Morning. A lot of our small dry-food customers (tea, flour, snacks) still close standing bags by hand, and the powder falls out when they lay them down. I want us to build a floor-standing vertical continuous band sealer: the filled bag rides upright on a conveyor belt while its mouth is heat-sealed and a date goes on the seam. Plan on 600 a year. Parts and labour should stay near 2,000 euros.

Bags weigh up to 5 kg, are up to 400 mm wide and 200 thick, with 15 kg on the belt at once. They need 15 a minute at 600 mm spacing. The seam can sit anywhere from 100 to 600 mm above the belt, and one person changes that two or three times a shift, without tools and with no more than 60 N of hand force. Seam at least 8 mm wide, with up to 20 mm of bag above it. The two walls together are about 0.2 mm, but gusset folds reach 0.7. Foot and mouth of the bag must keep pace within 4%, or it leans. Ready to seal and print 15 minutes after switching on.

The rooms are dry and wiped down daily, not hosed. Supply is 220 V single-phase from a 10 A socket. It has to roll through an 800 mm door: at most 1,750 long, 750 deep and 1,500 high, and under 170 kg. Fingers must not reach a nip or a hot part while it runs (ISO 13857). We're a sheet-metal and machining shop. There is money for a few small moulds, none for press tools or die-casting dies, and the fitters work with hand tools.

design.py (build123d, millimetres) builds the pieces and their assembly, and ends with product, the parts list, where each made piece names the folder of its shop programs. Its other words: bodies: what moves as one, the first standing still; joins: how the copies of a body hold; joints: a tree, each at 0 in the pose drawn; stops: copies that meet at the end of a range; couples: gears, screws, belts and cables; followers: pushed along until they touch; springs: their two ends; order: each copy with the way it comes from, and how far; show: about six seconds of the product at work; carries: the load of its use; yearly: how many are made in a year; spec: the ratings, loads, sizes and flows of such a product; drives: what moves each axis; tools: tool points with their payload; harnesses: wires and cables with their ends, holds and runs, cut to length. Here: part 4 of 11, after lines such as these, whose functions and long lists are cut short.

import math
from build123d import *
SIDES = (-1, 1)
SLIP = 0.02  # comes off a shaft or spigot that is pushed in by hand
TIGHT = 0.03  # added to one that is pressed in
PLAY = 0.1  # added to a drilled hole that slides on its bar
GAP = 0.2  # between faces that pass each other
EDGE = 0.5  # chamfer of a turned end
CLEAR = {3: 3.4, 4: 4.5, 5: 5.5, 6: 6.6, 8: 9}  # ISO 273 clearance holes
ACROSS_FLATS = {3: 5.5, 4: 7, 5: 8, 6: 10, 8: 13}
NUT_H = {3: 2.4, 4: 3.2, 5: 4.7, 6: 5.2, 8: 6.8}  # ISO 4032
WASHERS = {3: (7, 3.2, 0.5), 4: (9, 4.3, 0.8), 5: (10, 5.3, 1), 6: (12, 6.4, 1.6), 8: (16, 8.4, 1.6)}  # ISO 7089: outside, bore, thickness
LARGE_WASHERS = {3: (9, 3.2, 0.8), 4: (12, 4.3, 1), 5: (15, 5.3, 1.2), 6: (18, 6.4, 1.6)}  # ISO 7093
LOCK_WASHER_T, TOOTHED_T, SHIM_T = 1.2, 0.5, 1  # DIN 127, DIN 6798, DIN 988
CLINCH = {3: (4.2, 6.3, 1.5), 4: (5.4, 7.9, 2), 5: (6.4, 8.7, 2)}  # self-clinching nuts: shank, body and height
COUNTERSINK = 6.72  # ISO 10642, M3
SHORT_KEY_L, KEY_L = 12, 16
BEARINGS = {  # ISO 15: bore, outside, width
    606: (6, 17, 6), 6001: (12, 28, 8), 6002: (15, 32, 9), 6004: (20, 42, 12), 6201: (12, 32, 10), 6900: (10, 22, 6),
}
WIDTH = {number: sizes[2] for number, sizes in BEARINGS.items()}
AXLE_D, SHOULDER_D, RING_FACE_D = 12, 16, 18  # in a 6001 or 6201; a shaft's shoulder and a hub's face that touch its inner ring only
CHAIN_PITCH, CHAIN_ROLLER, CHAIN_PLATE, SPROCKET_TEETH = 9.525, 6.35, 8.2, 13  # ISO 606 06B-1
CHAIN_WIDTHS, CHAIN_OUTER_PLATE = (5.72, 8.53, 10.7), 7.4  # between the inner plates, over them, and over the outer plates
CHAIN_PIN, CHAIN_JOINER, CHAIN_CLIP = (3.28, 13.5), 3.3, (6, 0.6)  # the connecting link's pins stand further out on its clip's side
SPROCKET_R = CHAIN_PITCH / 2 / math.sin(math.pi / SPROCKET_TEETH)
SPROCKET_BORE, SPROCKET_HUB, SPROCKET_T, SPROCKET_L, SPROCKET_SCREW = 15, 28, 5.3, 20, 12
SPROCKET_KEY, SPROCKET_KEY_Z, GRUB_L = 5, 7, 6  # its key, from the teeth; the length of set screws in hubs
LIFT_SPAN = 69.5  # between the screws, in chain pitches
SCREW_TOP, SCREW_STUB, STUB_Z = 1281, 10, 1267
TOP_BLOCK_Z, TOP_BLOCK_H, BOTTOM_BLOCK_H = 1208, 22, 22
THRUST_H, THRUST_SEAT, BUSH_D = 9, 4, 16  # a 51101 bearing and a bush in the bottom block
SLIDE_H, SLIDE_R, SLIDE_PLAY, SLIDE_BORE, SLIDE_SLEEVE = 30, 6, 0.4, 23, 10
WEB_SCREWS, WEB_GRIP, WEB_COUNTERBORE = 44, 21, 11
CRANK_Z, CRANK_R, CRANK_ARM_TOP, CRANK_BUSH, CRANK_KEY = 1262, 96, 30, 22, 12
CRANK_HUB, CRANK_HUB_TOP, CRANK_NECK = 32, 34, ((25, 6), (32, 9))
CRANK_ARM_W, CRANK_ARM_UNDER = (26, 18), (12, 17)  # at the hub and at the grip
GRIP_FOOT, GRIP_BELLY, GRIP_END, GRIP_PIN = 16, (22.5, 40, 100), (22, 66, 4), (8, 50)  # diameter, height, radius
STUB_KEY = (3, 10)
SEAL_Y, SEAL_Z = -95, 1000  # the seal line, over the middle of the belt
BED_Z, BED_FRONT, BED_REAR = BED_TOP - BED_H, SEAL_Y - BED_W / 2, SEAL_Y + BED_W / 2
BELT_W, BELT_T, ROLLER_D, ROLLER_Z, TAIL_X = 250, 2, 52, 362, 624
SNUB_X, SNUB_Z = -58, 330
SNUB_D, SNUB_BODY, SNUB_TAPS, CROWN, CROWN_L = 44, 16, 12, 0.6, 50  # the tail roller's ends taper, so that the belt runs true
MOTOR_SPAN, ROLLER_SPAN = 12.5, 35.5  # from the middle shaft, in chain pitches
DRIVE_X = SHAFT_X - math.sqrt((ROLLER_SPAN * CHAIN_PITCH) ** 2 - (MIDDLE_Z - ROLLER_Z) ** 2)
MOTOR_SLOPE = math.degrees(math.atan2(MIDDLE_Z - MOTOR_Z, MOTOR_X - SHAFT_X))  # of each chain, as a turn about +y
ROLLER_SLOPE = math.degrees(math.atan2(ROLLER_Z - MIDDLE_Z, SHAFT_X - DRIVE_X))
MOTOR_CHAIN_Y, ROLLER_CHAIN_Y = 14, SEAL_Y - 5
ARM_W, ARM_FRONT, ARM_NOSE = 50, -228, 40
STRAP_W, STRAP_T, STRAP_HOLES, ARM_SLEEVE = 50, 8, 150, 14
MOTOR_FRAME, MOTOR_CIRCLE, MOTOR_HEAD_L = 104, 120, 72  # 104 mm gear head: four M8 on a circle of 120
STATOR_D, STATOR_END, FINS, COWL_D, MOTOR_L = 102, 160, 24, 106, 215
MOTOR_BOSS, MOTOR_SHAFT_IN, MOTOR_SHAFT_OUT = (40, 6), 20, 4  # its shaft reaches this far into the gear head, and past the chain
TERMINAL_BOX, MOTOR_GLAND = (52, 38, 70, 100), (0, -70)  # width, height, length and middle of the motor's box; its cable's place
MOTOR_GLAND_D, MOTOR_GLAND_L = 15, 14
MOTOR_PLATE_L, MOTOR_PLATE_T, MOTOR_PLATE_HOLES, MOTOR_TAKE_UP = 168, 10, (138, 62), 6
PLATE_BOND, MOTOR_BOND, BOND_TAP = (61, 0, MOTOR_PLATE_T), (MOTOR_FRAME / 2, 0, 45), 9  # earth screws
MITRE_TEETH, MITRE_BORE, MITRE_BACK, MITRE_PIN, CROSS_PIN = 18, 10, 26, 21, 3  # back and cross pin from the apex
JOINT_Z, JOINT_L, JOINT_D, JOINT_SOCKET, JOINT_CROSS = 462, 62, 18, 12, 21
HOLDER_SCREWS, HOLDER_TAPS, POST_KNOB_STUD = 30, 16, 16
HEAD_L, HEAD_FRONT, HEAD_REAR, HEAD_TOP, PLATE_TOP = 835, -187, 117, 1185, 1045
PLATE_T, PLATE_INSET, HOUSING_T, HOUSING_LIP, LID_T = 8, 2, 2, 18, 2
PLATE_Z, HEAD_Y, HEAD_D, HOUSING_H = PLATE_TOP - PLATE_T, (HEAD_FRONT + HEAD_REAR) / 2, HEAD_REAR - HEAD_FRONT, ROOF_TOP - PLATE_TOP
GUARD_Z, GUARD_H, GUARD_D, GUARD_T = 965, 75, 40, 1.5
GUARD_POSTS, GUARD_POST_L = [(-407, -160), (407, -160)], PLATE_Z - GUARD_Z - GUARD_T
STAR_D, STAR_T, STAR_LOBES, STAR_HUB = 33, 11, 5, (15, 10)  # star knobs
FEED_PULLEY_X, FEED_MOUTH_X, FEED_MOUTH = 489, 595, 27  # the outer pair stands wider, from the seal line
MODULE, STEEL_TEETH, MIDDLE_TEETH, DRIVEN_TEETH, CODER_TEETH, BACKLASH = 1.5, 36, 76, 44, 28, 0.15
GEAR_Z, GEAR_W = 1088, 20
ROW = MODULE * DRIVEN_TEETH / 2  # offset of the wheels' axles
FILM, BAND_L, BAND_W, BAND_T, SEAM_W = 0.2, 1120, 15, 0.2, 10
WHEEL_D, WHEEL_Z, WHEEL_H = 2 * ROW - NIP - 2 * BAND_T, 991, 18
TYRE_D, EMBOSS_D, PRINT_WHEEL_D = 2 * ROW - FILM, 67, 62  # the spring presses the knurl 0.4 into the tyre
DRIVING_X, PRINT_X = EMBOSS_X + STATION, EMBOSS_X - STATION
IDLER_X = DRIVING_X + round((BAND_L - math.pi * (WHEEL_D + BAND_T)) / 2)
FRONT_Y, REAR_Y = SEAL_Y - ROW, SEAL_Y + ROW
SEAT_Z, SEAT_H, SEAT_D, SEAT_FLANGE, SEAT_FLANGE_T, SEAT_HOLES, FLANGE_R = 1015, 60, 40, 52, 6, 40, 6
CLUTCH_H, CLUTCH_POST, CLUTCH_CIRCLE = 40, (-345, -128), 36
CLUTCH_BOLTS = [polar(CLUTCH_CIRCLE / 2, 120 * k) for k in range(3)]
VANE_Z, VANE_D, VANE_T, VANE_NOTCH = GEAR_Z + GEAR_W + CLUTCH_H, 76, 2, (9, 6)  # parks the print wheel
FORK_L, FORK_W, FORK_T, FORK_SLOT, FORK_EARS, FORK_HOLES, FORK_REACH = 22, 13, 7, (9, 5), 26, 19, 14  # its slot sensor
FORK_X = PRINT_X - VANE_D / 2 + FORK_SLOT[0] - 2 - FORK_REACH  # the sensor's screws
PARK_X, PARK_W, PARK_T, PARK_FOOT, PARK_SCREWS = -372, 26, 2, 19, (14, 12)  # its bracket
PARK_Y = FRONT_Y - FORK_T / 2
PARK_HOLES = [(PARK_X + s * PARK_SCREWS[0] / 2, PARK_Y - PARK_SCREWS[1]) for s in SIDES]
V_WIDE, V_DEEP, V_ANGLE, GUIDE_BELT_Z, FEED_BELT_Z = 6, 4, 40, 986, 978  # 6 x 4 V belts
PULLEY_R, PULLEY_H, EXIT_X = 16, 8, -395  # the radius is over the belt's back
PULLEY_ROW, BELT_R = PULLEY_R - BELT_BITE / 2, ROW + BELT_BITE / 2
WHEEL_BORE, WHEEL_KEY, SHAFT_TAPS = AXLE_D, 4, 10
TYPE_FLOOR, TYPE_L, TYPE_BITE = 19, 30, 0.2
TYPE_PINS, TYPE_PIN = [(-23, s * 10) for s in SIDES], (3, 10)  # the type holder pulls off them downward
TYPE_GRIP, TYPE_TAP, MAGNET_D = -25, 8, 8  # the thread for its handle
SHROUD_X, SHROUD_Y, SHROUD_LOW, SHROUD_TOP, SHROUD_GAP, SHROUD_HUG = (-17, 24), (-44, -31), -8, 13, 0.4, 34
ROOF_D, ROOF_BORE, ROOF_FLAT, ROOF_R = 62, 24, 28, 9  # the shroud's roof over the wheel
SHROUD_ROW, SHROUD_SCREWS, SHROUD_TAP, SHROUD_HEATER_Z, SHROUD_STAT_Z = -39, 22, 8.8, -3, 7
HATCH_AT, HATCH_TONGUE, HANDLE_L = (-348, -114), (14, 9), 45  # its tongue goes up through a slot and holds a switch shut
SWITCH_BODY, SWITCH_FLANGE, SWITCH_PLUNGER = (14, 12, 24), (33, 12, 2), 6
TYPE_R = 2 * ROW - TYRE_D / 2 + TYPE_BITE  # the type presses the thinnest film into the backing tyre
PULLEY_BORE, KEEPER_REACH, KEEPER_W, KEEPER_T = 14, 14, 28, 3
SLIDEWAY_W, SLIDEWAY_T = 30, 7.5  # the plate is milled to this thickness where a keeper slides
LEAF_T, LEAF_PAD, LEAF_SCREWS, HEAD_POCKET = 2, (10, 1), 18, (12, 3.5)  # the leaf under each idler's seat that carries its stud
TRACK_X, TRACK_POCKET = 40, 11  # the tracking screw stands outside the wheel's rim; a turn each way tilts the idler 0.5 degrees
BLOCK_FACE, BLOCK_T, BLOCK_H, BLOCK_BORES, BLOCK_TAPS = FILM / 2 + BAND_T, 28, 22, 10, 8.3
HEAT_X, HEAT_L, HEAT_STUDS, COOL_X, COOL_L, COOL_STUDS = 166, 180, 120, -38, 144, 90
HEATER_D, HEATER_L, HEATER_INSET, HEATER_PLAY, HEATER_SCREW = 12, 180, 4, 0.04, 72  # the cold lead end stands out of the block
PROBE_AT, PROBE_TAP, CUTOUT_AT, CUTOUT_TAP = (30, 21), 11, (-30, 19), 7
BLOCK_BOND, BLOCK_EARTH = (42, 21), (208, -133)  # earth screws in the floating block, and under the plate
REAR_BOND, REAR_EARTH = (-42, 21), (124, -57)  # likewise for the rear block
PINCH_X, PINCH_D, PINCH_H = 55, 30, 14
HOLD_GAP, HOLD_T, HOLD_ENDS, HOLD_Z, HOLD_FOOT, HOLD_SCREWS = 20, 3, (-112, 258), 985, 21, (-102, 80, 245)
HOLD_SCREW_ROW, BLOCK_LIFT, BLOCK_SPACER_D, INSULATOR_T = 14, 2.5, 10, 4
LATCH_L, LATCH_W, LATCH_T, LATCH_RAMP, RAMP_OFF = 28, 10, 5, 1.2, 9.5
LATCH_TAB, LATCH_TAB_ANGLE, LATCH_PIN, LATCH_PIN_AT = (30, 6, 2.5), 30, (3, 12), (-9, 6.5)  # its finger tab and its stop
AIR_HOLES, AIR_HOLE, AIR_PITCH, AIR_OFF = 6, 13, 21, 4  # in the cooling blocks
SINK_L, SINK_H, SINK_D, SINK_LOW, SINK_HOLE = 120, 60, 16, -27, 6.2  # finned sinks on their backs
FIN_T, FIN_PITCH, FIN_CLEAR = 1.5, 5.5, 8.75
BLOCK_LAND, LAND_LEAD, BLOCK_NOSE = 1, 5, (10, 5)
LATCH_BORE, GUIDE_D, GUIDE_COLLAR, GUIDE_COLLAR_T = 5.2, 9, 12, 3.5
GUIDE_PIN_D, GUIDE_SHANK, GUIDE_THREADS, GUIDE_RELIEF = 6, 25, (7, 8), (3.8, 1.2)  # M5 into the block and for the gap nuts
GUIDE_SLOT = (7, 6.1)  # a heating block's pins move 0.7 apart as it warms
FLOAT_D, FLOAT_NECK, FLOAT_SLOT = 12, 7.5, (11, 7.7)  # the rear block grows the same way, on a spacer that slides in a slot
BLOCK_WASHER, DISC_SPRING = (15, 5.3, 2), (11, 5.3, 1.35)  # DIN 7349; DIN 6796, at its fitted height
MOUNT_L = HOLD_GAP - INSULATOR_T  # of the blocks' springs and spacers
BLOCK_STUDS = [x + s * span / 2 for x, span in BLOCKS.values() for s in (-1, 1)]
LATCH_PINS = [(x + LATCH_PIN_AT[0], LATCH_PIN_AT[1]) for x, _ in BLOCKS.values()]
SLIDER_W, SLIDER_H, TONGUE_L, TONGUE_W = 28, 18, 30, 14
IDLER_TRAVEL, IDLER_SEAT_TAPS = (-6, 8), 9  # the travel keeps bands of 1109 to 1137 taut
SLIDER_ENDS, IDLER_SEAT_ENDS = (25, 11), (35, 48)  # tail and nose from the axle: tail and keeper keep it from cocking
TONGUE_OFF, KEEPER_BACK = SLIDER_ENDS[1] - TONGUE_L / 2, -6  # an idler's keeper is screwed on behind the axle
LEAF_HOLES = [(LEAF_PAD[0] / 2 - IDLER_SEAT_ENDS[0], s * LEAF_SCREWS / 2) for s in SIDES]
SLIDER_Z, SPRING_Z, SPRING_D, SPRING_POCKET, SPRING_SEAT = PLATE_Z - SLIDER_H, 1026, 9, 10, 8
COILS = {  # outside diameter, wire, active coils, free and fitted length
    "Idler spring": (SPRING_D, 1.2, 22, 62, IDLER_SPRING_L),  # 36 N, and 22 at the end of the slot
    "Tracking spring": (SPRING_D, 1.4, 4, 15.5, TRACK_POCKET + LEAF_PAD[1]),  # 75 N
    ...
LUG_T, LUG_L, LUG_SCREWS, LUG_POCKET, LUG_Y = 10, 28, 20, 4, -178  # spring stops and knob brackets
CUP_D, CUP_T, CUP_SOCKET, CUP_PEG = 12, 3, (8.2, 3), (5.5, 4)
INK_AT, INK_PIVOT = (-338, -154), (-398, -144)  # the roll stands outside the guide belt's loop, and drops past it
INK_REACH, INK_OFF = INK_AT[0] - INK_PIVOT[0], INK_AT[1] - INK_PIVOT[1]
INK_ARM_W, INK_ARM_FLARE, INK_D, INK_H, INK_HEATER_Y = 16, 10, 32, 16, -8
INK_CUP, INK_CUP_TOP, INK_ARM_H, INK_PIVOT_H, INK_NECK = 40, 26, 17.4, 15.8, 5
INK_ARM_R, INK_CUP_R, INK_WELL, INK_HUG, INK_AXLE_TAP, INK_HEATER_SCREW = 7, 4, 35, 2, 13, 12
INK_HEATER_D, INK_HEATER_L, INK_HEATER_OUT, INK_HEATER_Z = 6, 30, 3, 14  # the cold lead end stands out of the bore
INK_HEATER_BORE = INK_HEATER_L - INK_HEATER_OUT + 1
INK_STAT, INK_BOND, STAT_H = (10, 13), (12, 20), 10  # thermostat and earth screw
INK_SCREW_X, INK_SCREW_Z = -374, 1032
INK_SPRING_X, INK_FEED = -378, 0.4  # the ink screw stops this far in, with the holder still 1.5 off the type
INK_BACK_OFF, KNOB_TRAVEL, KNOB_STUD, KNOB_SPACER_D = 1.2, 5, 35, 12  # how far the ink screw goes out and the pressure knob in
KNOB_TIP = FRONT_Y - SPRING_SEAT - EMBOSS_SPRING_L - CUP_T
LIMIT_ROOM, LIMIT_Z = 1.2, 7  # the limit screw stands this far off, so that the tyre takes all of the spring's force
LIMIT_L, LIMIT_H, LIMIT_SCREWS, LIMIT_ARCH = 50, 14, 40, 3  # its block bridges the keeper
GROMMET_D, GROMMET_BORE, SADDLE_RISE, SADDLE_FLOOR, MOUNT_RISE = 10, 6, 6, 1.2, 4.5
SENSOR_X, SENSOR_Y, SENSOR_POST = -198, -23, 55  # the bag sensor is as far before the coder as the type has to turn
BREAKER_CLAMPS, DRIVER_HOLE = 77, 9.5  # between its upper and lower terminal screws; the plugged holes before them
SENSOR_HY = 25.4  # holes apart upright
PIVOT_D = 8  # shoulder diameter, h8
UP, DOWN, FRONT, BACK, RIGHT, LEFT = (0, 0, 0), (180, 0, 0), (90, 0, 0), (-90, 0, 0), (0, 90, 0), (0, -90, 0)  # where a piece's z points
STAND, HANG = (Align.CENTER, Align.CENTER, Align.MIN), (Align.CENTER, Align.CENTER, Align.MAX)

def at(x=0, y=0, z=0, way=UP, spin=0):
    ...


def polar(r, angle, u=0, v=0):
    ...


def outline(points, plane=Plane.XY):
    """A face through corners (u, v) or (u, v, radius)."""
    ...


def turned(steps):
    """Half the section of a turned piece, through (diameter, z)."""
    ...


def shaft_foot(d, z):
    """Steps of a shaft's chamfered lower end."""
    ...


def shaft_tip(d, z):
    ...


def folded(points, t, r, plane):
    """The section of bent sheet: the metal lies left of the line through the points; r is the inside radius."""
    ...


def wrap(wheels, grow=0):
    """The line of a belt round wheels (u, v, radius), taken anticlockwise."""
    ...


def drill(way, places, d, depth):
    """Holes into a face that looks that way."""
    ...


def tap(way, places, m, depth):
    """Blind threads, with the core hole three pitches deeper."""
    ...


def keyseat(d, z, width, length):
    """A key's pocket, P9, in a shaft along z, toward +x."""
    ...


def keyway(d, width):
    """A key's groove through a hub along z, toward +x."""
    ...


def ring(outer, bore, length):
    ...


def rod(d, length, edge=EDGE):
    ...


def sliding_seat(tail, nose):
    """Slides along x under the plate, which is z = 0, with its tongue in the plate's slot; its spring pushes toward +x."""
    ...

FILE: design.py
def make_idler_seat():
    """The tracking leaf is screwed to a pad under its tail."""
    pad, rise = LEAF_PAD
    with BuildPart() as seat:
        add(sliding_seat(*IDLER_SEAT_ENDS))
        with Locations((-IDLER_SEAT_ENDS[0], 0, -SLIDER_H)):
            Box(pad, SLIDER_W, rise, align=(Align.MIN, Align.CENTER, Align.MAX))
        tap(UP, [(KEEPER_BACK, 0, SLIDEWAY_T + PLAY)], 6, IDLER_SEAT_TAPS)
        tap(DOWN, [(x, y, -SLIDER_H - rise) for x, y in LEAF_HOLES], 4, IDLER_SEAT_TAPS)
        drill(DOWN, [(0, 0, -SLIDER_H)], *HEAD_POCKET)
        drill(DOWN, [(TRACK_X, 0, -SLIDER_H)], SPRING_POCKET, TRACK_POCKET)
        drill(UP, [(TRACK_X, 0, 0)], 4, SLIDER_H)
    return seat.part


def make_seat_keeper():
    """Its long end bears on the plate ahead of the axle."""
    with BuildPart() as keeper:
        with BuildSketch():
            SlotCenterPoint((KEEPER_REACH / 2, 0), (0, 0), KEEPER_W)
        extrude(amount=KEEPER_T)
        Hole(CLEAR[6] / 2)
    return keeper.part


def lug(d, z, depth):
    """A block under the plate, which is z = 0, with a hole in its +x face."""
    with BuildPart() as block:
        Box(LUG_T, LUG_L, SLIDER_H, align=HANG)
        drill(UP, [(0, s * LUG_SCREWS / 2, 0) for s in SIDES], CLEAR[4], SLIDER_H)
        drill(RIGHT, [(LUG_T / 2, 0, z - PLATE_Z)], d, depth)
    return block.part


def make_spring_stop():
    return lug(SPRING_POCKET, SPRING_Z, LUG_POCKET)


def make_pressure_bracket():
    return lug(8, SPRING_Z, LUG_T)


def make_ink_bracket():
    return lug(5, INK_SCREW_Z, LUG_T)


def make_spring_cup():
    """Between the pressure knob's tip at z = 0 and the embossing spring."""
    socket, deep = CUP_SOCKET
    with BuildPart() as cup:
        revolve(turned([(0, 0), (socket, 0), (socket, -deep), (CUP_D, -deep), (CUP_D, CUP_T), (0, CUP_T)]), Axis.Z)
        Cylinder(CUP_PEG[0] / 2, CUP_T + CUP_PEG[1], align=STAND)
    return cup.part


def make_knob_spacer():
    """Screwed tight under the pressure knob's head; it meets the bracket before the spring is overloaded."""
    return ring(KNOB_SPACER_D, 8, LUG_Y - LUG_T / 2 - KNOB_TIP + KNOB_STUD - KNOB_TRAVEL)


def make_limit_block():
    """Stands on the plate, which is z = 0; its screw stops the embossing seat before the knurl cuts the film."""
    with BuildPart() as block:
        Box(LIMIT_L, LUG_T, LIMIT_H, align=STAND)
        Box(SLIDEWAY_W, LUG_T, LIMIT_ARCH, align=STAND, mode=Mode.SUBTRACT)
        drill(UP, [(s * LIMIT_SCREWS / 2, 0, LIMIT_H) for s in SIDES], CLEAR[4], LIMIT_H)
        drill(BACK, [(0, LUG_T / 2, LIMIT_Z)], 5, LUG_T)
    return block.part


def coil(name):
    outside, wire, _, _, fitted = COILS[name]
    return ring(outside, outside - 2 * wire, fitted)


def make_idler_spring():
    return coil("Idler spring")

def make_tracking_spring():
    return coil("Tracking spring")


def make_pinch_spring():
    return coil("Pinch spring")


def make_embossing_spring():
    return coil("Embossing spring")


def make_ink_spring():
    return coil("Ink spring")


def make_block_spring():
    return coil("Block spring")


# ---------------------------------------------------------------- head: blocks and coder


def sealing_block(length, studs, nose):
    """Its land bears on the band at y = 0; the end toward nose is cut back to clear a wheel."""
    half = length / 2
    plan = [(-half, BLOCK_LAND), (half, BLOCK_LAND), (half, BLOCK_NOSE[1]), (half - BLOCK_NOSE[0], BLOCK_T), (-half, BLOCK_T)]
    with BuildPart() as block:
        extrude(outline([(nose * x, y) for x, y in plan]), BLOCK_H / 2, both=True)
        extrude(outline([(-half, BLOCK_LAND), (LAND_LEAD - half, 0), (half - LAND_LEAD, 0), (half, BLOCK_LAND)]), SEAM_W / 2, both=True)
        tap(BACK, [(k * studs / 2, BLOCK_T, 0) for k in (-1, 0, 1)], 5, BLOCK_TAPS)
    return block.part


def make_heating_block():
    """The rear one carries the thermocouple. The front one is turned over and carries the cut-out, so that neither can run away."""
    with BuildPart() as block:
        add(sealing_block(HEAT_L, HEAT_STUDS, 1))
        drill(RIGHT, [(HEAT_L / 2, BLOCK_BORES, 0)], HEATER_D, HEAT_L)  # H7
        drill(BACK, [(HEATER_SCREW, BLOCK_T, 0)], 4, BLOCK_T - BLOCK_BORES)
        tap(UP, [(*PROBE_AT, BLOCK_H / 2)], 6, PROBE_TAP)  # thermocouple well
        tap(DOWN, [(*CUTOUT_AT, -BLOCK_H / 2)], 4, CUTOUT_TAP)
        tap(DOWN, [(*BLOCK_BOND, -BLOCK_H / 2)], 4, BOND_TAP)
        tap(UP, [(*REAR_BOND, BLOCK_H / 2)], 4, BOND_TAP)
    return block.part


def make_cooling_block():
    with BuildPart() as block:
        add(sealing_block(COOL_L, COOL_STUDS, -1))
        with Locations((AIR_OFF, BLOCK_BORES)):
            with GridLocations(AIR_PITCH, 0, AIR_HOLES, 1):
                Hole(AIR_HOLE / 2)
    return block.part


def make_heat_sink():
    """Its base lies on a cooling block's back at y = 0, and its fins stand upright under the fan, clear of the block's three screws."""
    fins = [FIN_CLEAR + k * FIN_PITCH for k in range(6)] + [COOL_STUDS / 2 + FIN_CLEAR + k * FIN_PITCH for k in range(2)]
    with BuildPart() as sink:
        with BuildSketch(Plane.XY.offset(SINK_LOW)):
            Rectangle(SINK_L, INSULATOR_T, align=(Align.CENTER, Align.MIN))
            with Locations(*[(s * x, 0) for s in SIDES for x in fins]):
                Rectangle(FIN_T, SINK_D, align=(Align.CENTER, Align.MIN))
        extrude(amount=SINK_H)
        drill(FRONT, [(k * COOL_STUDS / 2, 0, 0) for k in (-1, 0, 1)], SINK_HOLE, INSULATOR_T)
    return sink.part


def holding_plate(side, holes):
    """An angle under the plate, which is z = 0; its face toward the blocks is y = 0, and its foot points away from them."""
    with BuildPart() as plate:
        extrude(folded([(side * HOLD_FOOT, 0), (0, 0), (0, HOLD_Z - PLATE_Z)][::side], HOLD_T, HOLD_T, Plane.YZ.offset(HOLD_ENDS[0])),
                HOLD_ENDS[1] - HOLD_ENDS[0])
        drill(UP, [(x, side * HOLD_SCREW_ROW, 0) for x in HOLD_SCREWS], CLEAR[5], HOLD_T)
        for d, places in holes.items():
            drill(BACK, [(x, HOLD_T, SEAL_Z + z - PLATE_Z) for x, z in places], d, 2 * HOLD_T)
    return plate.part


def make_rear_holding_plate():
    """The heating block is fixed at its leads' end, and slides in a slot at the other."""
    with BuildPart() as plate:
        add(holding_plate(1, {CLEAR[5]: [(x, 0) for x in BLOCK_STUDS[1:]]}))
        with BuildSketch(Plane.XZ):
            with Locations((BLOCK_STUDS[0], SEAL_Z - PLATE_Z)):
                SlotOverall(*FLOAT_SLOT)
        extrude(amount=-HOLD_T, mode=Mode.SUBTRACT)
    return plate.part


def make_front_holding_plate():
    ramps = [(x, s * RAMP_OFF) for x in (HEAT_X, COOL_X) for s in SIDES]
    return holding_plate(-1, {GUIDE_D: [(x, 0) for x in BLOCK_STUDS], CLEAR[6]: [(HEAT_X, 0), (COOL_X, 0)],
                              4: [*ramps, (PINCH_X, SPRING_Z - SEAL_Z)], LATCH_PIN[0]: LATCH_PINS})


def make_block_spacer():
    return ring(BLOCK_SPACER_D, CLEAR[5], MOUNT_L)


def make_sliding_spacer():
    """Its neck is longer than the holding plate is thick, so the screw clamps it to the block and leaves it free in the slot."""
    with BuildPart() as spacer:
        Cylinder(FLOAT_D / 2, MOUNT_L, align=STAND)
        Cylinder(FLOAT_NECK / 2, MOUNT_L + HOLD_T + GAP, align=STAND)
        Hole(CLEAR[5] / 2)
    return spacer.part


def make_guide_sleeve():
    """Knurled, and pressed through the holding plate up to its collar at z = 0 with its slot along the block; its tip stops the block."""
    length = HOLD_T + MOUNT_L - BLOCK_LIFT
    shank = [(0, -length), (GUIDE_D - GAP, -length), (GUIDE_D - GAP, -HOLD_T - EDGE), (GUIDE_D + TIGHT, -HOLD_T),
             (GUIDE_D + TIGHT, 0), (0, 0)]
    with BuildPart() as sleeve:
        revolve(turned(shank), Axis.Z)
        Cylinder(GUIDE_COLLAR / 2, GUIDE_COLLAR_T, align=STAND)
        with BuildSketch():
            SlotOverall(*GUIDE_SLOT)
        extrude(amount=length, both=True, mode=Mode.SUBTRACT)
    return sleeve.part


def guide_pin(d):
    (inner, outer), (neck, relief) = GUIDE_THREADS, GUIDE_RELIEF
    foot = [*shaft_foot(5, -inner), (5, -relief), (neck, -relief), (neck, 0)]
    tip = [(neck, GUIDE_SHANK), (neck, GUIDE_SHANK + relief), (5, GUIDE_SHANK + relief), *shaft_tip(5, GUIDE_SHANK + outer)]
    with BuildPart() as pin:
        revolve(turned([*foot, (d, 0), (d, GUIDE_SHANK), *tip]), Axis.Z)
    return pin.part


def make_guide_pin():
    """Its shoulder seats on a floating block's back at z = 0. The hard, ground shank slides in its bronze sleeve on graphite paste."""
    return guide_pin(GUIDE_PIN_D)


def make_lift_latch():
    """Turned across, it rides up on two domed heads and holds the block open. Its tab stands above the band, and passes over the domes."""
    reach, wide, thick = LATCH_TAB
    with BuildPart() as latch:
        with BuildSketch():
            SlotOverall(LATCH_L, LATCH_W)
        extrude(amount=LATCH_T)
        chamfer(latch.edges().group_by(Axis.Z)[0], LATCH_RAMP)
        with BuildSketch(Plane.XY.offset(LATCH_T - thick)):
            with Locations(polar(reach / 2, LATCH_TAB_ANGLE)):
                SlotOverall(reach, wide, rotation=LATCH_TAB_ANGLE)
        extrude(amount=thick)
        Hole(LATCH_BORE / 2)
    return latch.part


def ink_holder_blank():
    w, cup = INK_ARM_W / 2, INK_CUP / 2
    left, right, front, rear = INK_REACH - cup, INK_REACH + cup, INK_OFF - cup, INK_OFF + cup
    arm = [(left, rear), (left - INK_ARM_FLARE, w), (-w, w), (-w, -w), (left, -w), (left, front)]
    with BuildPart() as blank:
        extrude(outline([*[(x, y, INK_ARM_R) for x, y in arm], (right, front, INK_CUP_R), (right, rear)], Plane.XY.offset(-INK_H / 2)),
                PLATE_Z - PLAY - SEAL_Z + INK_H / 2)
        with Locations((PRINT_X - INK_PIVOT[0], FRONT_Y - INK_PIVOT[1])):
            Hole(TYPE_R + INK_HUG)  # clears the type
    return blank.part


def make_ink_holder():
    """A heated cup round the ink roll, on an arm that swings about z; the seal line is z = 0."""
    top, w, left = PLATE_Z - PLAY - SEAL_Z, INK_ARM_W / 2, INK_REACH - INK_CUP / 2
    with BuildPart() as holder:
        add(ink_holder_blank())
        with Locations((0, 0, top - INK_PIVOT_H)):  # for the pivot's head
            Box(INK_ARM_W, INK_ARM_W, INK_CUP, align=HANG, mode=Mode.SUBTRACT)
        with Locations((left, 0, top - INK_ARM_H)):  # under the arm
            Box(INK_REACH, INK_CUP, INK_CUP, align=(Align.MAX, Align.CENTER, Align.MAX), mode=Mode.SUBTRACT)
        with Locations((left + INK_NECK, INK_OFF, INK_CUP_TOP)):  # keeps the hot cup off the plate
            Box(INK_CUP, INK_CUP, INK_CUP, align=(Align.MIN, Align.CENTER, Align.MIN), mode=Mode.SUBTRACT)
        drill(DOWN, [(INK_REACH, INK_OFF, -INK_H / 2)], INK_WELL, INK_H + GAP)
        drill(UP, [(0, 0, top)], PIVOT_D + PLAY, INK_ARM_H)
        drill(BACK, [(INK_SPRING_X - INK_PIVOT[0], w + 1, SPRING_Z - SEAL_Z)], SPRING_POCKET, LUG_POCKET + 1)
        tap(DOWN, [(INK_REACH, INK_OFF, INK_H / 2 + GAP)], 6, INK_AXLE_TAP)
        drill(LEFT, [(left, INK_OFF + INK_HEATER_Y, INK_HEATER_Z)], INK_HEATER_D, INK_HEATER_BORE)  # H7
        drill(UP, [(left + INK_HEATER_SCREW, INK_OFF + INK_HEATER_Y, INK_CUP_TOP)], 3, INK_CUP_TOP - INK_HEATER_Z)
        tap(LEFT, [(left, INK_OFF + INK_STAT[0], INK_STAT[1])], 4, CUTOUT_TAP)
        tap(FRONT, [(INK_REACH + INK_BOND[0], INK_OFF - INK_CUP / 2, INK_BOND[1])], 4, BOND_TAP)
    return holder.part


def make_type_shroud():
    """The heated block round the parked type, with a roof close over the print wheel, whose axis is z; the seal line is z = 0."""
    (left, right), (front, rear), ceiling = SHROUD_X, SHROUD_Y, WHEEL_H / 2 + SHROUD_GAP
    with BuildPart() as shroud:
        with BuildSketch(Plane.XY.offset(SHROUD_LOW)) as plan:
            Circle(ROOF_D / 2)
            with Locations((left, front)):
                Rectangle(right - left, -front, align=Align.MIN)
            sides = plan.vertices().filter_by(lambda v: v.Y < -PLAY).sort_by(Axis.Y)
            fillet(sides[2:], ROOF_R)
            fillet(plan.vertices().group_by(Axis.Y)[0], 2)
            Circle(ROOF_BORE / 2, mode=Mode.SUBTRACT)
            with Locations((0, ROOF_FLAT)):  # clears the bag's top
                Rectangle(ROOF_D, ROOF_D, align=(Align.CENTER, Align.MIN), mode=Mode.SUBTRACT)
        extrude(amount=SHROUD_TOP - SHROUD_LOW)
        with Locations((0, rear, ceiling)):
            Box(2 * ROOF_D, ROOF_D, WHEEL_H, align=(Align.CENTER, Align.MIN, Align.MAX), mode=Mode.SUBTRACT)
        drill(UP, [(0, 0, ceiling)], 2 * SHROUD_HUG, WHEEL_H)
        tap(UP, [(s * SHROUD_SCREWS / 2, SHROUD_ROW, SHROUD_TOP) for s in SIDES], 5, SHROUD_TAP)
        drill(RIGHT, [(right, SHROUD_ROW, SHROUD_HEATER_Z)], INK_HEATER_D, INK_HEATER_BORE)  # H7
        drill(DOWN, [(right - INK_HEATER_SCREW, SHROUD_ROW, SHROUD_LOW)], 3, SHROUD_HEATER_Z - SHROUD_LOW)
        tap(RIGHT, [(right, SHROUD_ROW, SHROUD_STAT_Z)], 4, CUTOUT_TAP)
    return shroud.part


def make_park_vane():
    """Clamped on the print shaft by its end screw, with the notch set to stop the type in its shroud, over the hatch."""
    with BuildPart() as vane:
        add(ring(VANE_D, WHEEL_BORE + 0.2, VANE_T))
        with Locations((-VANE_D / 2, 0, 0)):
            Box(2 * VANE_NOTCH[0], VANE_NOTCH[1], VANE_T, align=STAND, mode=Mode.SUBTRACT)
    return vane.part


def make_park_bracket():
    """Stands on the plate at z = 0 and reaches over the clutch's post; the sensor lies on its face at y = 0."""
    reach, middle, w, ear = FORK_X - PARK_X, VANE_Z + VANE_T / 2 - PLATE_TOP, PARK_W / 2, FORK_EARS / 2 + 2
    with BuildPart() as bracket:
        extrude(folded([(-PARK_FOOT, 0), (0, 0), (0, middle - ear)], PARK_T, PARK_T, Plane.YZ), w, both=True)
        extrude(outline([(-w, middle - ear), (reach + 5, middle - ear, 2), (reach + 5, middle + ear, 2), (-w, middle + ear, 10)], Plane.XZ),
                PARK_T)
        drill(BACK, [(reach, 0, middle + s * FORK_HOLES / 2) for s in SIDES], 3, PARK_T)
        drill(DOWN, [(x - PARK_X, y - PARK_Y, 0) for x, y in PARK_HOLES], CLEAR[4], PARK_T)
    return bracket.part


# ---------------------------------------------------------------- bought: fasteners and drive parts


def hexagon(across, z=0):
    with BuildSketch(Plane.XY.offset(z)) as face:
        RegularPolygon(across / 2, 6, major_radius=False)
    return face.sketch


def make_cap_screw(m, length):
    head, socket = {3: (5.5, 2.5), 4: (7, 3), 5: (8.5, 4), 6: (10, 5), 8: (13, 6)}[m]
    with BuildPart() as screw:
        revolve(turned([(0, -length), (m, -length), (m, 0), (head, 0), (head, 0.9 * m), (head - 0.2 * m, m), (0, m)]), Axis.Z)
        extrude(hexagon(socket, m), -0.55 * m, mode=Mode.SUBTRACT)
    return screw.part


def make_pan_screw(m, length):
    head, high = {2.5: (5, 2.1), 3: (5.6, 2.4), 4: (8, 3.1), 5: (9.5, 3.7), 6: (12, 4.6)}[m]
    with BuildPart() as screw:
        revolve(turned([(0, -length), (m, -length), (m, 0), (head, 0), (head, high, 0.55 * high), (0, high)]), Axis.Z)
        with Locations(at(z=high), at(z=high, spin=90)):
            Box(0.5 * head, 0.18 * m, high, mode=Mode.SUBTRACT)
    return screw.part


def make_countersunk_screw(m, length):
    with BuildPart() as screw:
        revolve(turned([(0, -length), (m, -length), (m, (m - COUNTERSINK) / 2), (COUNTERSINK, 0), (0, 0)]), Axis.Z)
        extrude(hexagon(2), -1.1, mode=Mode.SUBTRACT)
    return screw.part


def make_button_screw(m, length):
    with BuildPart() as screw:
        revolve(turned([(0, -length), (m, -length), (m, 0), (1.9 * m, 0), (1.7 * m, 0.22 * m), (0.8 * m, 0.55 * m), (0, 0.55 * m)]), Axis.Z)
        extrude(hexagon(0.62 * m, 0.55 * m), -0.35 * m, mode=Mode.SUBTRACT)
    return screw.part


def make_hex_bolt(m, length):
    with BuildPart() as bolt:
        extrude(hexagon(ACROSS_FLATS[m]), {4: 2.8, 6: 4, 8: 5.3}[m])
        Cylinder(m / 2, length, align=HANG)
    return bolt.part


def make_square_neck_bolt():
    """DIN 603 M6 x 16."""
    with BuildPart() as bolt:
        revolve(turned([(0, -16), (6, -16), (6, 0), (16, 0), (16, 0.6), (11, 2.4), (5, 3.4), (0, 3.4)]), Axis.Z)
        Box(6.2, 6.2, 4, align=HANG)
    return bolt.part


def make_set_screw(m, length):
    with BuildPart() as screw:
        revolve(turned([(0, -length), (m - 1.2, -length), (m, 0.6 - length), (m, 0), (0, 0)]), Axis.Z)
        extrude(hexagon(m / 2), -0.45 * m, mode=Mode.SUBTRACT)
    return screw.part


def make_threaded_rod(m, length):
    with BuildPart() as piece:
        with Locations((0, 0, -length)):
            add(rod(m, length, 0.6))
    return piece.part


def make_nut(m, high=None):
    with BuildPart() as nut:
        extrude(hexagon(ACROSS_FLATS[m]), high or NUT_H[m])
        Hole(m / 2)
    return nut.part


def make_nyloc_nut():
    """ISO 7040 M5."""
    with BuildPart() as nut:
        extrude(hexagon(ACROSS_FLATS[5]), NUT_H[5])
        revolve(turned([(0, NUT_H[5]), (7.5, NUT_H[5]), (6.4, 6.2), (0, 6.2)]), Axis.Z)
        Hole(2.5)
    return nut.part


def make_dome_nut():
    with BuildPart() as nut:
        extrude(hexagon(ACROSS_FLATS[8]), 6.4)
        revolve(turned([(0, 0), (12.3, 0), (12.3, 16, 6), (0, 16)]), Axis.Z)
        drill(DOWN, [(0, 0, 0)], 8, 9.6)
    return nut.part


def make_clinch_nut(m):
    shank, d, height = CLINCH[m]
    with BuildPart() as nut:
        revolve(turned([(m, -0.9), (shank, -0.9), (shank, 0), (d, 0), (d, height), (m, height)]), Axis.Z)
    return nut.part


def make_washer(m):
    return ring(*WASHERS[m])


def make_large_washer(m):
    return ring(*LARGE_WASHERS[m])


def make_lock_washer():
    with BuildPart() as washer:
        add(ring(9.2, 5.1, LOCK_WASHER_T))
        Box(6, 0.6, 3, align=(Align.MIN, Align.CENTER, Align.CENTER), mode=Mode.SUBTRACT)
    return washer.part


def make_gear_shim():
    return ring(RING_FACE_D, AXLE_D + PLAY, SHIM_T)


def make_key(width, length):
    """Lies along z on its pocket's floor at x = 0."""
    with BuildPart() as key:
        with BuildSketch(Plane.YZ):
            SlotOverall(length, width, rotation=90)
        extrude(amount=width)
    return key.part


def make_spring_pin(d, length):
    with BuildPart() as pin:
        Cylinder(d / 2, length)
        Hole(0.3 * d)
    return pin.part


def make_clip(groove, outside, t, mouth):
    with BuildPart() as clip:
        add(ring(outside, groove, t))
        Box(outside, mouth, 2 * t, align=(Align.MIN, Align.CENTER, Align.CENTER), mode=Mode.SUBTRACT)
    return clip.part


def race(number):
    bore, outside, _ = BEARINGS[number]
    return bore + 0.32 * (outside - bore)


def make_inner_ring(number):
    return ring(race(number), BEARINGS[number][0], WIDTH[number])


def make_outer_ring(number):
    return ring(BEARINGS[number][1], race(number) + 0.1, WIDTH[number])


def make_foot_bush():
    return ring(BUSH_D + TIGHT, AXLE_D, BOTTOM_BLOCK_H - THRUST_SEAT)


def make_slide_sleeve():
    return ring(SLIDE_SLEEVE + TIGHT, 6.4, WEB_GRIP)


def make_arm_sleeve():
    return ring(ARM_SLEEVE, CLEAR[8], ARM_W)


def make_sprocket():
    """The teeth are centred on z = 0; a gap and the keyway point along +x."""
    with BuildPart() as sprocket:
        with BuildSketch():
            Circle(SPROCKET_R + 1.8)
            with PolarLocations(SPROCKET_R, SPROCKET_TEETH):
                Circle(0.51 * CHAIN_ROLLER, mode=Mode.SUBTRACT)
                Polygon((-1, -3), (3, -4.6), (3, 4.6), (-1, 3), align=None, mode=Mode.SUBTRACT)
        extrude(amount=SPROCKET_T / 2, both=True)
        Cylinder(SPROCKET_HUB / 2, SPROCKET_L - SPROCKET_T / 2, align=STAND)
        Hole(SPROCKET_BORE / 2)
        keyway(SPROCKET_BORE, SPROCKET_KEY)
        drill(LEFT, [(-SPROCKET_HUB / 2, 0, SPROCKET_SCREW)], 5, SPROCKET_HUB / 2)
    return sprocket.part


def chain(span, gap, joiner=7):
    """06B-1 round two like sprockets, at the origin and span pitches along x; the first has a tooth gap at the angle gap."""
    far, half, step = span * CHAIN_PITCH, SPROCKET_TEETH / 2, 360 / SPROCKET_TEETH
    pins = []
    for k in [link + (90 - gap) / step % 1 for link in range(round(2 * span) + SPROCKET_TEETH)]:
        s = k % (span + half)
        x, y = (s * CHAIN_PITCH, SPROCKET_R) if s <= span else polar(SPROCKET_R, 90 - (s - span) * step, far)
        pins.append(Vector(x, y) if k < span + half else Vector(far - x, -y))
    links = [at(*(a + b) / 2, spin=math.degrees(math.atan2(b.Y - a.Y, b.X - a.X))) for a, b in zip(pins, pins[1:] + pins[:1])]
    inner, outer = (links[::2], CHAIN_PLATE, *CHAIN_WIDTHS[:2]), (links[1::2], CHAIN_OUTER_PLATE, *CHAIN_WIDTHS[1:3])
    with BuildPart() as loop:
        for places, height, inside, outside in (inner, outer):
            with BuildSketch(Plane.XY.offset(inside / 2), Plane.XY.offset(-outside / 2)):
                with Locations(*places):
                    SlotCenterToCenter(CHAIN_PITCH, height)
            extrude(amount=(outside - inside) / 2)
        with Locations(*pins):
            Cylinder(CHAIN_ROLLER / 2, CHAIN_WIDTHS[0])
            Cylinder(CHAIN_PIN[0] / 2, CHAIN_PIN[1])
        with Locations(*pins[joiner:joiner + 2]):  # the connecting link, with its clip toward -z
            Cylinder(CHAIN_PIN[0] / 2, CHAIN_PIN[1] / 2 + CHAIN_JOINER, align=HANG)
        with BuildSketch(Plane.XY.offset(-CHAIN_WIDTHS[2] / 2)):
            with Locations(links[joiner]):
                SlotCenterToCenter(CHAIN_PITCH, CHAIN_CLIP[0])
        extrude(amount=-CHAIN_CLIP[1])
    return loop.part


def make_lift_chain():
    return chain(LIFT_SPAN, 0)


def make_motor_chain():
    return chain(MOTOR_SPAN, -MOTOR_SLOPE)


def make_roller_chain():
    return chain(ROLLER_SPAN, -180 - ROLLER_SLOPE)


def make_mitre_gear():
    """Its pitch cone's apex is the origin; a tooth gap lies toward +x."""
    cone = MODULE * MITRE_TEETH / math.sqrt(2)
    along, out = Vector(1, 0, 1).normalized(), Vector(1, 0, -1).normalized()
    rim = [along * (cone * f) + out * h for f, h in ((0.62, -2), (0.62, 0.62 * MODULE), (1, MODULE), (1, -3.5))]
    gap = [(0.72, -1.25 * MODULE), (1.28, 0), (2.45, 2.1)]
    with BuildPart() as space:
        for f in (0.55, 1.1):
            add(outline([(s * u * f, v * f) for s in SIDES for u, v in gap[::s]], Plane(along * (cone * f), (0, -1, 0), along)).face())
        loft(ruled=True)
    with BuildPart() as gear:
        revolve(turned([(MITRE_BORE, rim[0].Z), *[(2 * p.X, p.Z) for p in rim], (2 * rim[-1].X, MITRE_BACK), (MITRE_BORE, MITRE_BACK)]),
                Axis.Z)
        with PolarLocations(0, MITRE_TEETH):
            add(space.part, mode=Mode.SUBTRACT)
        drill(RIGHT, [(12, 0, MITRE_PIN)], CROSS_PIN, 24)
    return gear.part


def make_universal_joint():
    """Two forks and their cross block, standing in line; the upper fork has a long hub."""
    with BuildPart() as joint:
        add(rod(JOINT_D, JOINT_L, 1))
        for s, spin in ((1, 0), (-1, 90)):  # the gaps round the forks' ears
            with Locations(at(z=JOINT_CROSS + s * 4.5, spin=spin)):
                with GridLocations(JOINT_D, 0, 2, 1):
                    Box(9, JOINT_D, 4, mode=Mode.SUBTRACT)
        with Locations((0, 0, JOINT_CROSS)):
            with GridLocations(JOINT_D, JOINT_D, 2, 2):
                Box(9, 9, 13, mode=Mode.SUBTRACT)
        drill(DOWN, [(0, 0, 0)], MITRE_BORE, JOINT_SOCKET + 0.5)
        drill(UP, [(0, 0, JOINT_L)], MITRE_BORE, JOINT_SOCKET + 0.5)
        drill(RIGHT, [(JOINT_D / 2, 0, z) for z in (JOINT_SOCKET / 2, JOINT_L - JOINT_SOCKET / 2)], CROSS_PIN, JOINT_D)
    return joint.part


def flat_belt(wheels, width, t):
    with BuildPart() as belt:
        extrude(Face(wrap(wheels, t), [wrap(wheels)]), width / 2, both=True)
    return belt.part


def make_conveyor_belt():
    return flat_belt([(DRIVE_X, 0, ROLLER_D / 2), (SNUB_X, SNUB_Z - ROLLER_Z, SNUB_D / 2), (TAIL_X, 0, ROLLER_D / 2)], BELT_W, BELT_T)


def make_sealing_band():
    """The seal line is y = 0; between the wheels the blocks' lands push the band out toward it."""
    r, lands = WHEEL_D / 2, (COOL_X - COOL_L / 2 + LAND_LEAD, HEAT_X + HEAT_L / 2 - LAND_LEAD)
    return flat_belt([(DRIVING_X, ROW, r), *[(x, BLOCK_FACE + r, r) for x in lands], (IDLER_X, ROW, r)], BAND_W, BAND_T)


def v_belt(wheels):
    """Round wheels that are measured over the belt's back; the seal line is y = 0. Its cogs are left off"""
    path = wrap(wheels)
    run = path.edges()[0]
    narrow = V_WIDE / 2 - V_DEEP * math.tan(math.radians(V_ANGLE / 2))
    inward = Vector(0, 0, 1).cross(run % 0)
    with BuildPart() as belt:
        sweep(outline([(0, -V_WIDE / 2), (V_DEEP, -narrow), (V_DEEP, narrow), (0, V_WIDE / 2)], Plane(run @ 0, inward, run % 0)), path)
    return belt.part


def make_guide_belt():
    return v_belt([(EXIT_X, PULLEY_ROW, PULLEY_R), (DRIVING_X, ROW, BELT_R)])


def make_feed_belt():
    return v_belt([(DRIVING_X, ROW, BELT_R), (FEED_PULLEY_X, PULLEY_ROW, PULLEY_R), (FEED_MOUTH_X, FEED_MOUTH, PULLEY_R)])


# ---------------------------------------------------------------- bought: motor, knobs and small units


def make_gear_motor():
    """The gear head seats at z = 0 and the motor runs along +z; the terminal box is toward -y."""
    wide, high, long, middle = TERMINAL_BOX
    with BuildPart() as motor:
        with BuildSketch():
            RectangleRounded(MOTOR_FRAME, MOTOR_FRAME, 10)
            with PolarLocations(MOTOR_CIRCLE / 2, 4, 45):
                Circle(4.25, mode=Mode.SUBTRACT)
        extrude(amount=MOTOR_HEAD_L)
        with BuildSketch(Plane.XY.offset(MOTOR_HEAD_L)):  # finned stator
            Circle(STATOR_D / 2)
            with PolarLocations(STATOR_D / 2, FINS):
                Rectangle(8, 7, mode=Mode.SUBTRACT)
        extrude(amount=STATOR_END - MOTOR_HEAD_L)
        revolve(turned([(0, STATOR_END), (COWL_D, STATOR_END), (COWL_D, MOTOR_L, 12), (0, MOTOR_L)]), Axis.Z)  # fan cowl
        with BuildSketch(Plane.XY.offset(MOTOR_L)):
            for r in (14, 22, 30, 38):
                for a in (10, 100, 190, 280):
                    SlotArc(CenterArc((0, 0), r, a + 5, 60), 4)
        extrude(amount=-2, mode=Mode.SUBTRACT)
        with BuildPart() as box:
            with Locations((0, -MOTOR_FRAME / 2 - high / 2 + 7, middle)):
                Box(wide, high + 14, long)
            fillet(box.edges(), 4)
        with Locations((*MOTOR_GLAND, middle + long / 2)):
            Cylinder(MOTOR_GLAND_D / 2, MOTOR_GLAND_L, align=STAND)
        Cylinder(MOTOR_BOSS[0] / 2, MOTOR_BOSS[1], align=HANG)  # bearing boss
        drill(DOWN, [(0, 0, -MOTOR_BOSS[1])], SPROCKET_BORE + PLAY, MOTOR_BOSS[1] + MOTOR_SHAFT_IN)
        drill(RIGHT, [MOTOR_BOND], 4, BOND_TAP)
    return motor.part


def make_motor_shaft():
    tip = MOTOR_CHAIN_Y - MOTOR_SHAFT_OUT - BED_REAR - MOTOR_PLATE_T
    with BuildPart() as shaft:
        with Locations((0, 0, tip)):
            add(rod(SPROCKET_BORE - SLIP, MOTOR_SHAFT_IN - PLAY - tip))
        keyseat(SPROCKET_BORE, tip + MOTOR_SHAFT_OUT + SPROCKET_KEY_Z, SPROCKET_KEY, KEY_L)
    return shaft.part


def make_crank_bush():
    """Seats on the lift screw's shoulder."""
    with BuildPart() as bush:
        add(ring(CRANK_BUSH, SCREW_STUB, SCREW_TOP - CRANK_Z))
        drill(DOWN, [(0, 0, 0)], SPROCKET_BORE + 0.2, STUB_Z - CRANK_Z)
        keyway(SCREW_STUB, STUB_KEY[0])
        drill(BACK, [(0, CRANK_BUSH / 2, CRANK_KEY)], 5, CRANK_BUSH / 2)
    return bush.part


def make_crank():
    """Moulded on its bush, which stands on z = 0; the arm points to -x, away from the keyway."""
    hub, tip = CRANK_HUB / 2, -CRANK_R - CRANK_ARM_W[1] / 2 - 1
    with BuildPart() as crank:
        extrude(Face(wrap([(-CRANK_R, 0, CRANK_ARM_W[1] / 2), (0, 0, CRANK_ARM_W[0] / 2)])), CRANK_ARM_TOP)
        extrude(outline([(hub, 0), (hub, CRANK_ARM_UNDER[0]), (tip, CRANK_ARM_UNDER[1]), (tip, 0)], Plane.XZ), hub, both=True,
                mode=Mode.SUBTRACT)
        revolve(turned([(0, CRANK_NECK[0][1]), *CRANK_NECK, (CRANK_HUB, CRANK_HUB_TOP, 3), (0, CRANK_HUB_TOP)]), Axis.Z)
        with Locations((-CRANK_R, 0, CRANK_ARM_TOP)):
            Cylinder(GRIP_PIN[0] / 2, GRIP_PIN[1], align=STAND)
        drill(DOWN, [(0, 0, 0)], CRANK_BUSH, SCREW_TOP - CRANK_Z)
        drill(BACK, [(0, hub, CRANK_KEY)], CLEAR[5], hub)
    return crank.part


def make_crank_grip():
    with BuildPart() as grip:
        revolve(turned([(0, 0), (GRIP_FOOT, 0), GRIP_BELLY, GRIP_END, (0, GRIP_END[1])]), Axis.Z)
        drill(DOWN, [(0, 0, 0)], GRIP_PIN[0] + GAP, GRIP_PIN[1])
    return grip.part

def star_knob(m, length):
    """Its hub's face is z = 0 and its stud points to -z."""
    with BuildPart() as knob:
        with BuildSketch(Plane.XY.offset(STAR_HUB[1])) as star:
            Circle(STAR_D / 2)
            with PolarLocations(2 * STAR_D / 3, STAR_LOBES, 90):
                Circle(9.5, mode=Mode.SUBTRACT)
            fillet(star.vertices(), 2)
        extrude(amount=STAR_T)
        fillet(knob.edges().group_by(Axis.Z)[-1], 1.5)
        Cylinder(STAR_HUB[0] / 2, STAR_HUB[1], align=STAND)
        drill(UP, [(0, 0, STAR_HUB[1] + STAR_T)], 7, 0.5)
        with Locations((0, 0, -length)):
            add(rod(m, length + 1, 0.6))
    return knob.part


def make_pressure_knob():
    return star_knob(8, KNOB_STUD)


def make_post_knob():
    return star_knob(6, POST_KNOB_STUD)


def fluted_knob(d, high, z):
    with BuildPart() as knob:
        with Locations((0, 0, z)):
            add(rod(d, high, 1.5))
            with PolarLocations(d / 2 + 0.2, 14):
                Cylinder(0.05 * d, high, align=STAND, mode=Mode.SUBTRACT)
    return knob.part


def make_ink_screw():
    with BuildPart() as screw:
        add(fluted_knob(12, 10, 0))
        revolve(turned([(0, -45), (2, -45), (5, -43.5), (5, 0), (0, 0)]), Axis.Z)
    return screw.part


def make_print_knob():
    """Holds the coder's hatch; screwed into the type holder, it draws the hot type out while the fingers stay below the guard."""
    with BuildPart() as knob:
        add(fluted_knob(14, 7, 0))
        add(make_threaded_rod(5, HANDLE_L))
    return knob.part


def make_type_block():
    """The type stands proud of its steel holder."""
    with BuildPart() as block:
        revolve(turned([(0, -WHEEL_H / 2), (PRINT_WHEEL_D, -WHEEL_H / 2), (PRINT_WHEEL_D, -SEAM_W / 2), (2 * TYPE_R, -SEAM_W / 2),
                        (2 * TYPE_R, SEAM_W / 2), (0, SEAM_W / 2)]), Axis.Z)
        with Locations((-TYPE_FLOOR, 0, 0)):
            Box(TYPE_R, TYPE_L, WHEEL_H, align=(Align.MAX, Align.CENTER, Align.CENTER), mode=Mode.INTERSECT)
        drill(UP, [(x, y, SEAM_W / 2) for x, y in TYPE_PINS], TYPE_PIN[0] + PLAY, TYPE_TAP)
        drill(DOWN, [(TYPE_GRIP, 0, -WHEEL_H / 2)], 5, TYPE_TAP)
    return block.part


def make_type_pin():
    return rod(*TYPE_PIN, 0.3)


def make_type_magnet():
    return rod(MAGNET_D + TIGHT, (WHEEL_H - SEAM_W) / 2, 0.3)


def make_coder_thermostat():
    with BuildPart() as switch:
        extrude(hexagon(10), 3)
        revolve(turned([(0, -5), (4, -5), (4, 0), (9.6, 0), (9.6, STAT_H, 1), (0, STAT_H)]), Axis.Z)
    return switch.part


def make_ink_roll():
    return ring(INK_D, PIVOT_D + GAP, INK_H - GAP)


def make_seal_heater():
    return rod(HEATER_D - HEATER_PLAY, HEATER_L)


def make_ink_heater():
    return rod(INK_HEATER_D - HEATER_PLAY, INK_HEATER_L, 0.3)


def make_thermocouple():
    with BuildPart() as probe:
        extrude(hexagon(8), 4)
        revolve(turned([(0, -9), (6, -9), (6, 0), (4, 0), (4, 8), (0, 8)]), Axis.Z)
    return probe.part


def make_thermal_cutout():
    with BuildPart() as cutout:
        extrude(hexagon(17), 3)
        revolve(turned([(0, -5), (4, -5), (4, 0), (16, 0), (16, 13, 1), (0, 13)]), Axis.Z)
        with Locations(*[(s * 10, 0, 13) for s in SIDES]):
            Box(14, 4.8, 0.8, align=STAND)  # push-on tabs
    return cutout.part


def make_block_insulator():
    return ring(*WASHERS[6][:2], INSULATOR_T)


def make_block_washer():
    return ring(*BLOCK_WASHER)


def make_disc_spring():
    """Two lie face to face under each screw of the rear heating block; drawn flat"""
    return ring(*DISC_SPRING)


def make_clutch_rotor():
    """Input hub and output, drawn engaged; the gear's top is z = 0."""
    low = SEAT_Z + SEAT_H - GEAR_Z - GEAR_W
    with BuildPart() as rotor:
        revolve(turned([(12, low), (18, low), (18, -GEAR_W - 1), (20 - SLIP, -GEAR_W), (20 - SLIP, 0), (48, 0), (48, 7), (24, 7),
                        (24, CLUTCH_H), (12, CLUTCH_H)]), Axis.Z)
        drill(DOWN, [(x, y, 0) for x, y in CLUTCH_BOLTS], 4, 6)
        keyway(WHEEL_BORE, WHEEL_KEY)
    return rotor.part


def make_clutch_case():
    tab, reach = PLATE_TOP + GUARD_POST_L - GEAR_Z - GEAR_W, CLUTCH_POST[0] - PRINT_X
    with BuildPart() as case:
        revolve(turned([(24.2, 7.2), (52, 7.2), (52, CLUTCH_H - 2, 2), (24.2, CLUTCH_H - 2)]), Axis.Z)
        extrude(outline([(reach - 7, -7, 6), (-20, -7), (-20, 7), (reach - 7, 7, 6)], Plane.XY.offset(tab)), 2)
        drill(DOWN, [(reach, 0, tab)], CLEAR[4], 2)
    return case.part


def make_park_sensor():
    """It lies on z = 0 with its screws on the y axis; the slot opens toward +x."""
    with BuildPart() as sensor:
        with BuildSketch():
            SlotOverall(FORK_EARS, FORK_T, rotation=90)
            with Locations((FORK_REACH, 0)):
                Rectangle(FORK_L, FORK_W, align=(Align.MAX, Align.CENTER))
                Rectangle(*FORK_SLOT, align=(Align.MAX, Align.CENTER), mode=Mode.SUBTRACT)
            with GridLocations(0, FORK_HOLES, 1, 2):
                Circle(1.6, mode=Mode.SUBTRACT)
        extrude(amount=FORK_T)
    return sensor.part


def make_hatch_switch():
    """The top of its flange is z = 0."""
    length, width, t = SWITCH_FLANGE
    with BuildPart() as switch:
        with BuildSketch():
            SlotOverall(length, width)
        extrude(amount=-t)
        Box(*SWITCH_BODY, align=STAND)
        drill(UP, [(s * SENSOR_HY / 2, 0, 0) for s in SIDES], CLEAR[3], t)
        drill(DOWN, [(0, 0, -t)], SWITCH_PLUNGER + PLAY, SWITCH_BODY[2] / 2)
    return switch.part


def make_hatch_plunger():
    """Pressed in by the hatch's tongue, 4 of its 6; the contact closes at 2."""
    with BuildPart() as plunger:
        with Locations((0, 0, GUARD_Z + HATCH_TONGUE[1] - PLATE_Z + SENSOR_POST)):
            add(rod(SWITCH_PLUNGER, 15))
    return plunger.part


def make_grommet():
    """The plate's top is z = 0."""
    lip, barb = GROMMET_D + 3.5, GROMMET_D + 1.5
    with BuildPart() as grommet:
        revolve(turned([(GROMMET_BORE, -PLATE_T - 1.5, 0.6), (GROMMET_D - 0.5, -PLATE_T - 1.5), (barb, -PLATE_T), (GROMMET_D, -PLATE_T),
                        (GROMMET_D, 0), (lip, 0), (lip, 1.5, 1), (GROMMET_BORE, 1.5, 0.6)]), Axis.Z)
    return grommet.part


def make_hole_plug():
    """The wall's outside is z = 0."""
    d, t = DRIVER_HOLE, HOUSING_T
    with BuildPart() as plug:
        revolve(turned([(0, 0), (d - 2, 0), (d - 2, -6), (d - 0.5, -6), (d + 0.8, -t), (d, -t), (d, 0), (d + 3, 0), (d + 3, 1.5, 1),
                        (0, 1.5)]), Axis.Z)
    return plug.part


def make_tie_saddle():
    """The wires lie on it along x; the tie passes through it, over the screw's head."""
    with BuildPart() as saddle:
        with BuildSketch():
            RectangleRounded(15, 10, 1.5)
        extrude(amount=SADDLE_RISE)
        drill(UP, [(0, 0, SADDLE_RISE)], 6.4, SADDLE_RISE - SADDLE_FLOOR)
        drill(DOWN, [(0, 0, 0)], CLEAR[3], SADDLE_RISE)
        with Locations((0, 0, SADDLE_RISE - 1)):
            Box(4, 10, 1.4, align=HANG, mode=Mode.SUBTRACT)
    return saddle.part
